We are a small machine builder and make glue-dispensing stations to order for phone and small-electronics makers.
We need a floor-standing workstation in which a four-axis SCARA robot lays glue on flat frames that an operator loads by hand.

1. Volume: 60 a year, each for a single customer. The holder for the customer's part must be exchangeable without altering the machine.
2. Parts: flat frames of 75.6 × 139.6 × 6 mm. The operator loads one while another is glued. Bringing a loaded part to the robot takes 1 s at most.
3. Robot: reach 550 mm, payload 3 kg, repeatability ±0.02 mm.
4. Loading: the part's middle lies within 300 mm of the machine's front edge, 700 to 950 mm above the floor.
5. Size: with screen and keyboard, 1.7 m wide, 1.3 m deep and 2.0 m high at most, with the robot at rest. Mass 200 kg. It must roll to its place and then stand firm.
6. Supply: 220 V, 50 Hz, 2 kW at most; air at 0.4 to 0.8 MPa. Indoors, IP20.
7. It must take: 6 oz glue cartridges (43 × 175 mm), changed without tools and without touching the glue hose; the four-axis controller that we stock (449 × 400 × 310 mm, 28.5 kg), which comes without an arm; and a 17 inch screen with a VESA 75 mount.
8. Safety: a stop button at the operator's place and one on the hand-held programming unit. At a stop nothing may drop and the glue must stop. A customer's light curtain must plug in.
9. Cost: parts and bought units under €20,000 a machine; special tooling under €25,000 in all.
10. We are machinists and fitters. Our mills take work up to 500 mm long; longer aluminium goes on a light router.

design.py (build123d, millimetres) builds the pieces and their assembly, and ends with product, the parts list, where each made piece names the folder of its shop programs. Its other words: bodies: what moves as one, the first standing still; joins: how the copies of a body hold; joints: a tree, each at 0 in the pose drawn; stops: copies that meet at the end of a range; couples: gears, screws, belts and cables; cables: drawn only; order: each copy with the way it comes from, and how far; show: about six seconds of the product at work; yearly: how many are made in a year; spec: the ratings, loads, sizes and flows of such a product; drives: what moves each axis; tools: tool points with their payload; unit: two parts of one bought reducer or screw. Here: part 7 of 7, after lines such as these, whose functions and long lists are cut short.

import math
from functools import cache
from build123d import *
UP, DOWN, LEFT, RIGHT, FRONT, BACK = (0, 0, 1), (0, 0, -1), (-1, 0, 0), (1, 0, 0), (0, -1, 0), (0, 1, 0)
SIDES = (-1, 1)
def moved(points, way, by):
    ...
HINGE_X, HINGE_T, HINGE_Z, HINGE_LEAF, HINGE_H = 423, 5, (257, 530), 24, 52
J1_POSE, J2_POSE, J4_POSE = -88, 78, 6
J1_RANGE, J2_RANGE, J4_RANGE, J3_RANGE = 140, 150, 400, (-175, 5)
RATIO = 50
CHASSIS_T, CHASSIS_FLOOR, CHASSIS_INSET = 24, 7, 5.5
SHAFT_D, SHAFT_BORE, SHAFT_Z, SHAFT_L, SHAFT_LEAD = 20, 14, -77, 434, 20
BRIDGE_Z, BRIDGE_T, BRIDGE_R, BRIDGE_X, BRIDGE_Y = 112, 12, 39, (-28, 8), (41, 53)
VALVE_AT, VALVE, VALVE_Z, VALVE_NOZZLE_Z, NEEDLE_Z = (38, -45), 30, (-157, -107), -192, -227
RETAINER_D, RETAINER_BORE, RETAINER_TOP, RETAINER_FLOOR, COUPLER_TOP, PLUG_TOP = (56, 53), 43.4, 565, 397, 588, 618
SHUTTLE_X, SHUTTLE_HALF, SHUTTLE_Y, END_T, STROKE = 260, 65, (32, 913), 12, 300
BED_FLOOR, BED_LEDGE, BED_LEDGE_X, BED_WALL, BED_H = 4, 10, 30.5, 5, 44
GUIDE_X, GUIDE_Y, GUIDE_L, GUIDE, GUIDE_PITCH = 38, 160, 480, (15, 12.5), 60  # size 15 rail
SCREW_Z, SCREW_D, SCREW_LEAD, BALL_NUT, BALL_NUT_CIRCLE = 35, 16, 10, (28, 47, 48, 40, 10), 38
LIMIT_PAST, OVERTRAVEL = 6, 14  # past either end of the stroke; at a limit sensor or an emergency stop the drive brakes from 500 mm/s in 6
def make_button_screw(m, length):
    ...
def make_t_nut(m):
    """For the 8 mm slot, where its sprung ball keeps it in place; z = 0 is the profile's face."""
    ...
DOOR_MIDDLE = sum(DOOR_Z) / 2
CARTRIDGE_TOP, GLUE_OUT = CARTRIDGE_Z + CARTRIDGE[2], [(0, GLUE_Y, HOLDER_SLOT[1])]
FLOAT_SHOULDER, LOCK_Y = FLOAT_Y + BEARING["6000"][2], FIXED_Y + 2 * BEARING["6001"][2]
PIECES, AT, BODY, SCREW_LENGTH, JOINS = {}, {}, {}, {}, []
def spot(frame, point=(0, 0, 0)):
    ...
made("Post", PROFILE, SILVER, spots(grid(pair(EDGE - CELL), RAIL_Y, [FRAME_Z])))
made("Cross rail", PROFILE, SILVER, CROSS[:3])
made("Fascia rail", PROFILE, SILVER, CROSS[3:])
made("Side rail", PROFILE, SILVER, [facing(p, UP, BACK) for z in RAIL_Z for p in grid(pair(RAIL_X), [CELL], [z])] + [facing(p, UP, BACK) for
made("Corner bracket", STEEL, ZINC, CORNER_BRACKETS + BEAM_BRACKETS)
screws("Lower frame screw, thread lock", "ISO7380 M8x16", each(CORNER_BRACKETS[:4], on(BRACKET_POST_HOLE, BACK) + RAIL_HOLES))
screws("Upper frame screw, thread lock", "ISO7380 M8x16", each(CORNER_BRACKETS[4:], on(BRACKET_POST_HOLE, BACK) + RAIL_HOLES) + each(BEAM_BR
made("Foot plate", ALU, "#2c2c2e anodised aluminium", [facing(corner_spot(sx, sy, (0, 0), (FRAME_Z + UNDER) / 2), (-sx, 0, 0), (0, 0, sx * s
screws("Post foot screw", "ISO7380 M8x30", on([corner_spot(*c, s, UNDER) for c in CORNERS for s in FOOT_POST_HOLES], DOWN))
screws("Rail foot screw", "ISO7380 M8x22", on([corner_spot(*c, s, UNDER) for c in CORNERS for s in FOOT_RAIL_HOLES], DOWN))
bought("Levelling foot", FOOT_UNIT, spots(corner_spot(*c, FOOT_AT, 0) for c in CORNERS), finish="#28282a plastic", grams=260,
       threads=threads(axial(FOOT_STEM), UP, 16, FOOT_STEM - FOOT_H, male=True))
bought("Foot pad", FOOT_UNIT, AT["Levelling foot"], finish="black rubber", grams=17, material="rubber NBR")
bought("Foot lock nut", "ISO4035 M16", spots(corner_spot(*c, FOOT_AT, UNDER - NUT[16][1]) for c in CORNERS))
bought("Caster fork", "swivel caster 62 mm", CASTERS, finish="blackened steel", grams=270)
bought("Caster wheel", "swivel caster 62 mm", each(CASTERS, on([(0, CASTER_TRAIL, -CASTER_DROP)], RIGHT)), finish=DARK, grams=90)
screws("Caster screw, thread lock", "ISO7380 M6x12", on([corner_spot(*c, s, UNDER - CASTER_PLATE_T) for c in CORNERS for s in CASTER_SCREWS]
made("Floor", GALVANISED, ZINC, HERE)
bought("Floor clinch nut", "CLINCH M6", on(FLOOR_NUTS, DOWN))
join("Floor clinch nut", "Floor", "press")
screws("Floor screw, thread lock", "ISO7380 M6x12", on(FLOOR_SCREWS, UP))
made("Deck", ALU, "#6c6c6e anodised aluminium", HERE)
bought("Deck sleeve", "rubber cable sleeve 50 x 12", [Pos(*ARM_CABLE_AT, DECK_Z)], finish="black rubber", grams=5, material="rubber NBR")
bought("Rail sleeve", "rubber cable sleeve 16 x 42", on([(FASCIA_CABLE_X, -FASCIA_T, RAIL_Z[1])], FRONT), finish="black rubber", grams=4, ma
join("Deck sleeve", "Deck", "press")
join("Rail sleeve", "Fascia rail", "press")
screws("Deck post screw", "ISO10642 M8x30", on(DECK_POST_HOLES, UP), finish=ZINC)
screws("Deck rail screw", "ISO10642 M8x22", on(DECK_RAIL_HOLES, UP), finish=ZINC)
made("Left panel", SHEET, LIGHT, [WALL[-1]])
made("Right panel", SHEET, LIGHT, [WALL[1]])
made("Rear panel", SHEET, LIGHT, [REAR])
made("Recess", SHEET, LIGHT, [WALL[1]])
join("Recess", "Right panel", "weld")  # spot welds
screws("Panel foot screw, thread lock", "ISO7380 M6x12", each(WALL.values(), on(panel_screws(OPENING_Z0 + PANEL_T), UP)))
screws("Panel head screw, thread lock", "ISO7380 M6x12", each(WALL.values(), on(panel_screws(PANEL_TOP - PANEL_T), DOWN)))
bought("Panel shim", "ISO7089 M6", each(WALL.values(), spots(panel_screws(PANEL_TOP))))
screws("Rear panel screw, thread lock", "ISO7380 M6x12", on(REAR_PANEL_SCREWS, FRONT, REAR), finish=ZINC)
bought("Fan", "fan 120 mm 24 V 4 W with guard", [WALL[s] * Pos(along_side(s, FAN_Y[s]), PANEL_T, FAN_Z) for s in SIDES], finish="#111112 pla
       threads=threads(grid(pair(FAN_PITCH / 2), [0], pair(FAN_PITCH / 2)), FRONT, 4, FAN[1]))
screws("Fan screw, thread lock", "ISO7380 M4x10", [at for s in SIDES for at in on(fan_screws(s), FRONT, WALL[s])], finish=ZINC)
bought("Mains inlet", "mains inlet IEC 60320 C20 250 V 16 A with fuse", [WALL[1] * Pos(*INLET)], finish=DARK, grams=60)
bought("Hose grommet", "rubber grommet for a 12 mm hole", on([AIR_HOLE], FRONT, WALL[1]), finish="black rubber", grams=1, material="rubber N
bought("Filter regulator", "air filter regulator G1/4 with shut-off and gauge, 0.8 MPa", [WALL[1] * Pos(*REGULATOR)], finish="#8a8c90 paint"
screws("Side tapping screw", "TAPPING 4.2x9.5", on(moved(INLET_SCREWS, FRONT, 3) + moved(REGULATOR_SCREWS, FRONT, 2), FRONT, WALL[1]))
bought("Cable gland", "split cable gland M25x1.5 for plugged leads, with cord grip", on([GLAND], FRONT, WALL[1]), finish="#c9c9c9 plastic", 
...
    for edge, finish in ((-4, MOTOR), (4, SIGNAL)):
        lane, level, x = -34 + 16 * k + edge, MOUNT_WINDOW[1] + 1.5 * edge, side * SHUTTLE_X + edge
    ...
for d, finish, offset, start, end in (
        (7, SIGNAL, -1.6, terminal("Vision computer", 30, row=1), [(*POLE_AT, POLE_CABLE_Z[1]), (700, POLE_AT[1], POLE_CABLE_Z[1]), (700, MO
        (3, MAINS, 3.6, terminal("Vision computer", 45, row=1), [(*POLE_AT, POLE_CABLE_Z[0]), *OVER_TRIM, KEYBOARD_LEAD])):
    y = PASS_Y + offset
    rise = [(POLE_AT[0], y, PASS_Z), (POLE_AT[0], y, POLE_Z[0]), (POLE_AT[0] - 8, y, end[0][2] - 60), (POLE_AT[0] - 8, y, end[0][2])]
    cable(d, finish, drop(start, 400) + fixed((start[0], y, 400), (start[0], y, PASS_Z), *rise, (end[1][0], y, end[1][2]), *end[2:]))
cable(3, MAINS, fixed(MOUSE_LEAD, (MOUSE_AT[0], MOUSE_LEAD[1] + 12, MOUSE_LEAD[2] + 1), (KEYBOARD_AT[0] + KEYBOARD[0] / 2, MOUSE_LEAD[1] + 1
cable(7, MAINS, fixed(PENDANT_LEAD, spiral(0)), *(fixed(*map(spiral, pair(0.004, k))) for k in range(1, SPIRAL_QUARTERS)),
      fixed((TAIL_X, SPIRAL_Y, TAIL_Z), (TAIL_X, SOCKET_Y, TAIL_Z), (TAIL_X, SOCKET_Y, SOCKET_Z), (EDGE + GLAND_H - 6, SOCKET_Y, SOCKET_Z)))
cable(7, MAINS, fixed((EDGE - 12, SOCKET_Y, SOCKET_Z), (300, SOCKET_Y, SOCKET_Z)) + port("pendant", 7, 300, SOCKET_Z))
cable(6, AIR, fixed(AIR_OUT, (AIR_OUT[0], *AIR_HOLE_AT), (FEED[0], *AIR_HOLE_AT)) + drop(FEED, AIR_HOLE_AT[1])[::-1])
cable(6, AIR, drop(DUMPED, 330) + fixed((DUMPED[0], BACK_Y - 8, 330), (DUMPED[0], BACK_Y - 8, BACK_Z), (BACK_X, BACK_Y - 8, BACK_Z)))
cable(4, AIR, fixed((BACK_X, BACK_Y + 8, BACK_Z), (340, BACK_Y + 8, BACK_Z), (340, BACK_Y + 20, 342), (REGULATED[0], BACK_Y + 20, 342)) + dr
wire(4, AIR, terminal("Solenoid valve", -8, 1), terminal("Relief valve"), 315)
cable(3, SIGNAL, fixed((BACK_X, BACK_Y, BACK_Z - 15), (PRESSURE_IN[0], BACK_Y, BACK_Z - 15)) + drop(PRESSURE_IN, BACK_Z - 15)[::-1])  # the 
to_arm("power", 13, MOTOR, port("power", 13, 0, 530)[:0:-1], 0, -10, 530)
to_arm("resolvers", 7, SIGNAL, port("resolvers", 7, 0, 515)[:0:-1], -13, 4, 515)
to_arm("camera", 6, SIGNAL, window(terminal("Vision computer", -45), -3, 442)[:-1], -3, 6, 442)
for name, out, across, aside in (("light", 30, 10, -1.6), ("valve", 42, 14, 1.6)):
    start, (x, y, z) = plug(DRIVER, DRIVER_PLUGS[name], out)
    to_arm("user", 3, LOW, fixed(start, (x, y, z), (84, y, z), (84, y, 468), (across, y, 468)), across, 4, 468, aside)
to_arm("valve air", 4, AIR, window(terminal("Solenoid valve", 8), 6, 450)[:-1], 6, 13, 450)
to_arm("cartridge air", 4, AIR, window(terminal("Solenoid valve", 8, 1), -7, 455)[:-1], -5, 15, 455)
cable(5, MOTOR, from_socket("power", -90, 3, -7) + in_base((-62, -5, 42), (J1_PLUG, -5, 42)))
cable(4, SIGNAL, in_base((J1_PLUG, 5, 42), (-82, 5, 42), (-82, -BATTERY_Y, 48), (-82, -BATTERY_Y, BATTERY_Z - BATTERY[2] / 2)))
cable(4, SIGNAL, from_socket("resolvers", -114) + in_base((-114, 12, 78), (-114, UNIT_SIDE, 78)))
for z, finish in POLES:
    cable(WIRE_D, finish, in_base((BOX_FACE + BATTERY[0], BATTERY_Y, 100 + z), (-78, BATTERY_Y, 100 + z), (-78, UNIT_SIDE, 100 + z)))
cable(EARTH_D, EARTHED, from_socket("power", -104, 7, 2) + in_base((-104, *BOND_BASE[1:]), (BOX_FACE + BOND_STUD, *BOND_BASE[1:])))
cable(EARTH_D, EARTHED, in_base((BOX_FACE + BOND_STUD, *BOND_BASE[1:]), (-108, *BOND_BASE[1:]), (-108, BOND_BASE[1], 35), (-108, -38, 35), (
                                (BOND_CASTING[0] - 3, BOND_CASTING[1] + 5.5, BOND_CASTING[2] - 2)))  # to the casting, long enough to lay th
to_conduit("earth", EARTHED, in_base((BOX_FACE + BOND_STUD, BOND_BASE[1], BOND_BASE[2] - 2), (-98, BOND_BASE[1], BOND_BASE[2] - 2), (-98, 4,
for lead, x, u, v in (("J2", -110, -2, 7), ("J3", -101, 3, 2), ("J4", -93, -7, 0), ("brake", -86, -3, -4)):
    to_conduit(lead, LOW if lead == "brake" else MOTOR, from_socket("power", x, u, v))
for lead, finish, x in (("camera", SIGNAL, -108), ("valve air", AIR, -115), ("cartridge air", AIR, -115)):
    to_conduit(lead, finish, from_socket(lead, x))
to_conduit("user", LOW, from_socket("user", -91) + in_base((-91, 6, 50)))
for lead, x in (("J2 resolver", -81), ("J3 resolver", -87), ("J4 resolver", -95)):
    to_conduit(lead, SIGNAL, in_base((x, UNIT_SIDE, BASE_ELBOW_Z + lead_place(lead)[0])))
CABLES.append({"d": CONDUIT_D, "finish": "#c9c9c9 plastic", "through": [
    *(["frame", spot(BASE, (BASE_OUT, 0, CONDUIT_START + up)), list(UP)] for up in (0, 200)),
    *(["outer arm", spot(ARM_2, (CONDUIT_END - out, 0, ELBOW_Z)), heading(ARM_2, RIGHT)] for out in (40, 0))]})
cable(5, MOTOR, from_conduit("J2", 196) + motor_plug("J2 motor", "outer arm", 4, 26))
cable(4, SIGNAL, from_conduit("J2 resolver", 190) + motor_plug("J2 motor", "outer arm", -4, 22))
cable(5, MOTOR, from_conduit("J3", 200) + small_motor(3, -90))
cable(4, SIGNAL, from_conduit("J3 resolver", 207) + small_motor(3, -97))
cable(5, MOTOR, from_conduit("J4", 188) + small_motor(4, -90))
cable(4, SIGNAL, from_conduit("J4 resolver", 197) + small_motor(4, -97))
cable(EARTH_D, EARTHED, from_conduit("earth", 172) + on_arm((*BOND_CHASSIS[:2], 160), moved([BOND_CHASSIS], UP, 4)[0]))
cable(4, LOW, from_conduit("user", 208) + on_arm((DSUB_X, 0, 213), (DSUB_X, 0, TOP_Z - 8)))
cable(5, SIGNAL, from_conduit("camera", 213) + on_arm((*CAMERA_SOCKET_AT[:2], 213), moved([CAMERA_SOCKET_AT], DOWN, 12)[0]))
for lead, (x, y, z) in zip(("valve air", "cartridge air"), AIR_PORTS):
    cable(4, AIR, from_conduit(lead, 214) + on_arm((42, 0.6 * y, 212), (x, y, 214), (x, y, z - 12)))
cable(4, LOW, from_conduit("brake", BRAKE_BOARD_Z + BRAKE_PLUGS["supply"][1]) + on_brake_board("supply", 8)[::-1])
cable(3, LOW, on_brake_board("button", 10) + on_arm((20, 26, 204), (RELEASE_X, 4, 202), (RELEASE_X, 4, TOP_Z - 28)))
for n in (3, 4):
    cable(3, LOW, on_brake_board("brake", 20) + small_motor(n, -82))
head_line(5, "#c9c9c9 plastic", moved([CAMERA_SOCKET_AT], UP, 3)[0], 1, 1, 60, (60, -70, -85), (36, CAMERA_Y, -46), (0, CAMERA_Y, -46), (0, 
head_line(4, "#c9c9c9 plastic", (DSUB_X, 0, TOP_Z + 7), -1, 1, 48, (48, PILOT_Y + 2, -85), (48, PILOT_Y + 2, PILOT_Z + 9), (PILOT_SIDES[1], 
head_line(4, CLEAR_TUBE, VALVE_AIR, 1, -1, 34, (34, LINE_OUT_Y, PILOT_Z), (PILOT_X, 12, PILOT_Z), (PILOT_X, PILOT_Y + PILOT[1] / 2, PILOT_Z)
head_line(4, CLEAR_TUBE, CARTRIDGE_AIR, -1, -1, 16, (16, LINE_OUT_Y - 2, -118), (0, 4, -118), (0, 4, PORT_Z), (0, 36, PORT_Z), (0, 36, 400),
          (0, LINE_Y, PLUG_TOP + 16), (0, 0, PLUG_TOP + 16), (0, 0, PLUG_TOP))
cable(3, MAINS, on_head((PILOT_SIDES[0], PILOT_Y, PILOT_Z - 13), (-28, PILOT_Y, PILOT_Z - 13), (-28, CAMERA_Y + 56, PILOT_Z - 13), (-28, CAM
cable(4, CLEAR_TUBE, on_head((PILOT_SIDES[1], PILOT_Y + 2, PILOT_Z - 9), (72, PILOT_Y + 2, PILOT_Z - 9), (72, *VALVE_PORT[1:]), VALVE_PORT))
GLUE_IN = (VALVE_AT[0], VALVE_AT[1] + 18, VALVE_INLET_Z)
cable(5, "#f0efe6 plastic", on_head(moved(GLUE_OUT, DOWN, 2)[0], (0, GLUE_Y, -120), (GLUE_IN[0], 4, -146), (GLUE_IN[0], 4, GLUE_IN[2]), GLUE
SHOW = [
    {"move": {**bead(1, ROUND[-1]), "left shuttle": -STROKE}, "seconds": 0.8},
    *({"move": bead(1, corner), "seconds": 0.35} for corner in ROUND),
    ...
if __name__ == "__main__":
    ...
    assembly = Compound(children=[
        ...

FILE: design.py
        *[at * make_button_screw(6, 12) for at in AT["Base earth screw"]],  # Base earth screw
        *[at * make_t_nut(8) for at in AT["T-nut M8"]],  # T-nut M8
        *[at * make_t_nut(6) for at in AT["T-nut M6"]],  # T-nut M6
    ])


def hinge(name, on_body, moves, frame, z=0, way=UP, **more):
    return {"name": name, "type": "hinge", "on": on_body, "moves": moves, "at": spot(frame, (0, 0, z)), "axis": list(way), **more}


def about(pose, limit):
    return [-limit - pose, limit - pose]


LANES = ("left", "right")

product = {
    "name": "SCARA robot dispensing workstation",
    "yearly": 60,
    "pieces": PIECES,
    "bodies": {body: [copy for copy in BODY if BODY[copy] == body] for body in dict.fromkeys(BODY.values())},
    "joins": JOINS,
    # The ranges are those of the bare arm; the controller's zones keep the head off the base, the shuttles and the deck.
    "joints": [
        hinge("J1 shoulder", "frame", "inner arm", UNIT_1, 13, range=about(J1_POSE, J1_RANGE)),
        hinge("J1 rotor", "frame", "J1 rotor", MOTOR_1),
        hinge("J2 elbow", "inner arm", "outer arm", UNIT_2, 13, range=about(J2_POSE, J2_RANGE)),
        hinge("J2 rotor", "outer arm", "J2 rotor", MOTOR_2),
        hinge("J4 roll", "outer arm", "spline nut", AXIS, CHASSIS_T, range=about(J4_POSE, J4_RANGE)),
        hinge("J4 idler", "outer arm", "idler", IDLER, CHASSIS_T),
        hinge("J4 rotor", "outer arm", "J4 rotor", MOTOR_4),
        {"name": "J3 lift", "type": "slide", "on": "spline nut", "moves": "shaft", "at": spot(AXIS, (0, 0, CHASSIS_T)), "axis": list(UP), "range": list(J3_RANGE)},
        hinge("J3 nut", "outer arm", "screw nut", AXIS, BRIDGE_Z),  # with its motor it also turns along with J4, so that a roll doesn't lift
        hinge("J3 rotor", "outer arm", "J3 rotor", MOTOR_3),
        *({"name": f"{lane} shuttle", "type": "slide", "on": "frame", "moves": body, "at": spot(at, (0, 0, BED_LEDGE + GUIDE[1])), "axis": list(BACK), "range": [-STROKE - OVERTRAVEL, OVERTRAVEL]}
          for lane, body, at in zip(LANES, CARRIAGES, SLIDERS)),
        *(hinge(body, "frame", body, at * Pos(0, LOCK_Y), way=BACK) for body, at in zip(SPINDLES, SCREW_AXES)),
        # A magnet holds each door shut, and the hand everywhere else
        *(hinge(body, "frame", body, Pos(s * HINGE_X, -HINGE_T), DOOR_MIDDLE, (0, 0, s), range=[0, 180], holds_by="hand") for body, s in zip(DOORS, SIDES)),
    ],
    "stops": [stop for k, (body, leaf) in enumerate(zip(DOORS, ("Left door-1", "Right door-1"))) for stop in (
        {"joint": body, "at": 0, "between": [leaf, f"Door catch-{k + 1}"]}, {"joint": body, "at": 180, "between": [f"Door leaf-{2 * k + 1}", f"Frame leaf-{2 * k + 1}"]})],
    "couples": [
        {"follows": "J1 rotor", "drive": "J1 shoulder", "ratio": -RATIO, "between": ["J1 wave generator-1", "J1 flexspline-1"], "unit": True},
        {"follows": "J2 rotor", "drive": "J2 elbow", "ratio": RATIO, "between": ["J2 wave generator-1", "J2 flexspline-1"], "unit": True},
        {"follows": "J3 nut", "drive": "J3 lift", "ratio": -360 / SHAFT_LEAD, "between": ["Screw nut-1", "Spline shaft-1"], "unit": True},
        {"follows": "J3 rotor", "drive": "J3 nut", "between": ["J3 motor pulley-1", "Lift pulley-1"], "belt": "Lift belt-1"},
        {"follows": "J4 idler", "drive": "J4 roll", "between": ["Idler small pulley-1", "Roll pulley-1"], "belt": "Second roll belt-1"},
        {"follows": "J4 rotor", "drive": "J4 idler", "between": ["J4 motor pulley-1", "Idler large pulley-1"], "belt": "First roll belt-1"},
        *({"follows": body, "drive": f"{lane} shuttle", "ratio": -360 / SCREW_LEAD, "between": [f"Ball screw-{k + 1}", f"Ball nut-{k + 1}"], "unit": True}
          for k, (lane, body) in enumerate(zip(LANES, SPINDLES))),
    ],
    "drives": [
        {"joint": "J1 shoulder", "by": ["J1 motor-1", "J1 rotor-1"], "rated": 50, "peak": 127, "speed": 415},
        {"joint": "J2 elbow", "by": ["J2 motor-1", "J2 rotor-1"], "rated": 25, "peak": 73, "speed": 659},
        {"joint": "J3 lift", "by": ["J3 motor-1", "J3 rotor-1"], "rated": 130, "peak": 380, "speed": 1000, "brake": True, "with": "J4 roll"},
        {"joint": "J4 roll", "by": ["J4 motor-1", "J4 rotor-1"], "rated": 3.4, "peak": 8, "speed": 2400, "brake": True},
        *({"joint": f"{lane} shuttle", "by": [f"Shuttle motor-{k + 1}", f"Shuttle rotor-{k + 1}"], "rated": 350, "peak": 1000, "speed": 500} for k, lane in enumerate(LANES)),
    ],
    "tools": [{"on": "Needle-1", "at": spot(HEAD, (*VALVE_AT, NEEDLE_Z)), "payload_kg": 3}],
    # Supply rails: 220 V 10 A from the mains inlet, through isolator, C16 breaker and filter, to the terminal strip (3 x 2.5 mm2). All terminals behind the doors are finger-safe, IP20.
    #   Earth: from the inlet to the stud and the strip, by a lead of its own to each door and panel, the deck and the frame, in the arm's power cable to the rear plate's stud,
    #   and from there by a strap to the base casting and through the conduit to the outer arm's chassis (2.5 mm2). Each motor lead has an earth core too. The head carries only 24 and 48 V.
    #   From the strip: the arm controller (220 V, 6 A); through one C6 breaker and both contactors the two servo drives (220 V, 1.5 A each); through the other C6 the power supply.
    #   24 V 10 A from the power supply: PLC 0.5 A, vision computer with monitor and camera 2.9 A, both relays and the contactor coils 0.9 A, a light curtain 0.5 A, fans 0.4 A,
    #   and through an instant contact of each relay the driver board 0.7 A and the two dump valves 0.2 A.
    #   From the arm controller: the motors' 320 V link, 24 V 1 A for the brakes, and 24 V for the measuring unit. Without power the 7.2 V battery feeds that unit's turn counters.
    # J1 motor (8.4 A peak), J2 motor (4.8 A), J3 and J4 motors (3.3 A each): drives in the arm controller, by the power cable (18 x 0.75 mm2) and the power socket, then a lead each (4 x 0.5 mm2).
    #   Their resolvers: a screened lead each to the measuring unit in the base, whose serial link has its own socket and cable to the controller.
    #   J3 and J4 brakes (0.3 A each): side by side on the brake board, by a lead of five cores. Their plus comes through a delayed contact of each relay and the controller's own contactors,
    #   their return through the board's MOSFET; either closes the brakes. The controller reads the return back before each start, and so finds a shorted MOSFET, a chafed lead or a stuck button.
    #   The standing 24 V reach the coils only through the release button, which has a contact for each side.
    # Shuttle motors (4.8 A peak) and encoders: a servo drive each, by a motor lead (0.75 mm2) and an encoder lead; the PLC sends the drives their pulses.
    # Shuttle sensors, nozzle calibrator and the air regulator's pressure switch: PLC inputs, each by its lead; without air the PLC starts no cycle and gives an alarm.
    #   The fascia's red and green buttons share one multicore. Fans: the 24 V terminals.
    # Pilot solenoid (0.1 A) and ring light (0.5 A): the driver board, which PLC outputs switch, by the user socket, the conduit, the D-sub and the coil under the arm.
    # Camera (48 V 3 W): power and data over its own screened Ethernet line from the vision computer, by the camera sockets on the base and the top plate.
    # Stop circuit: the stop buttons on the fascia and the pendant lie in series in both channels of the safety relay; the blue button, on a lead of its own, resets it.
    #   The mode key lays both channels of the guard relay on the guard socket (auto) or on the pendant's enabling switch (teach), and tells the controller and the PLC, which keep to 250 mm/s in teach.
    #   The contacts of both relays lie in series, and give a stop of category 1. At once they command the arm controller and the shuttle drives to brake under power, and take the 24 V off the driver board,
    #   so that the glue valve's spring shuts it, and off both dump valves, which vent the head and the cartridge. After 0.5 s they take the drives' torque off, open the contactors and cut the brakes' supply.
    #   If the mains fail, each shuttle drive's dynamic brake shorts its motor.
    "cables": CABLES,
    "order": ORDER,
    "show": SHOW,
    "spec": {"grams": 200000, "volts": 220, "watts": 2000, "ip": 20, "mates": [["Monitor bracket-1", "VESA 75"]],
             "flows": [{"of": "glue", "bar": 6, "in": spot(HEAD, moved([GLUE_IN], FRONT, 3)[0]), "out": spot(HEAD, (*VALVE_AT, NEEDLE_Z + 2)), "bore": 1.1},
                       {"of": "glue", "bar": 6, "in": spot(HEAD, (0, 0, RETAINER_FLOOR)), "out": spot(HEAD, moved(GLUE_OUT, DOWN, 1)[0]), "bore": 2.5}]},
}
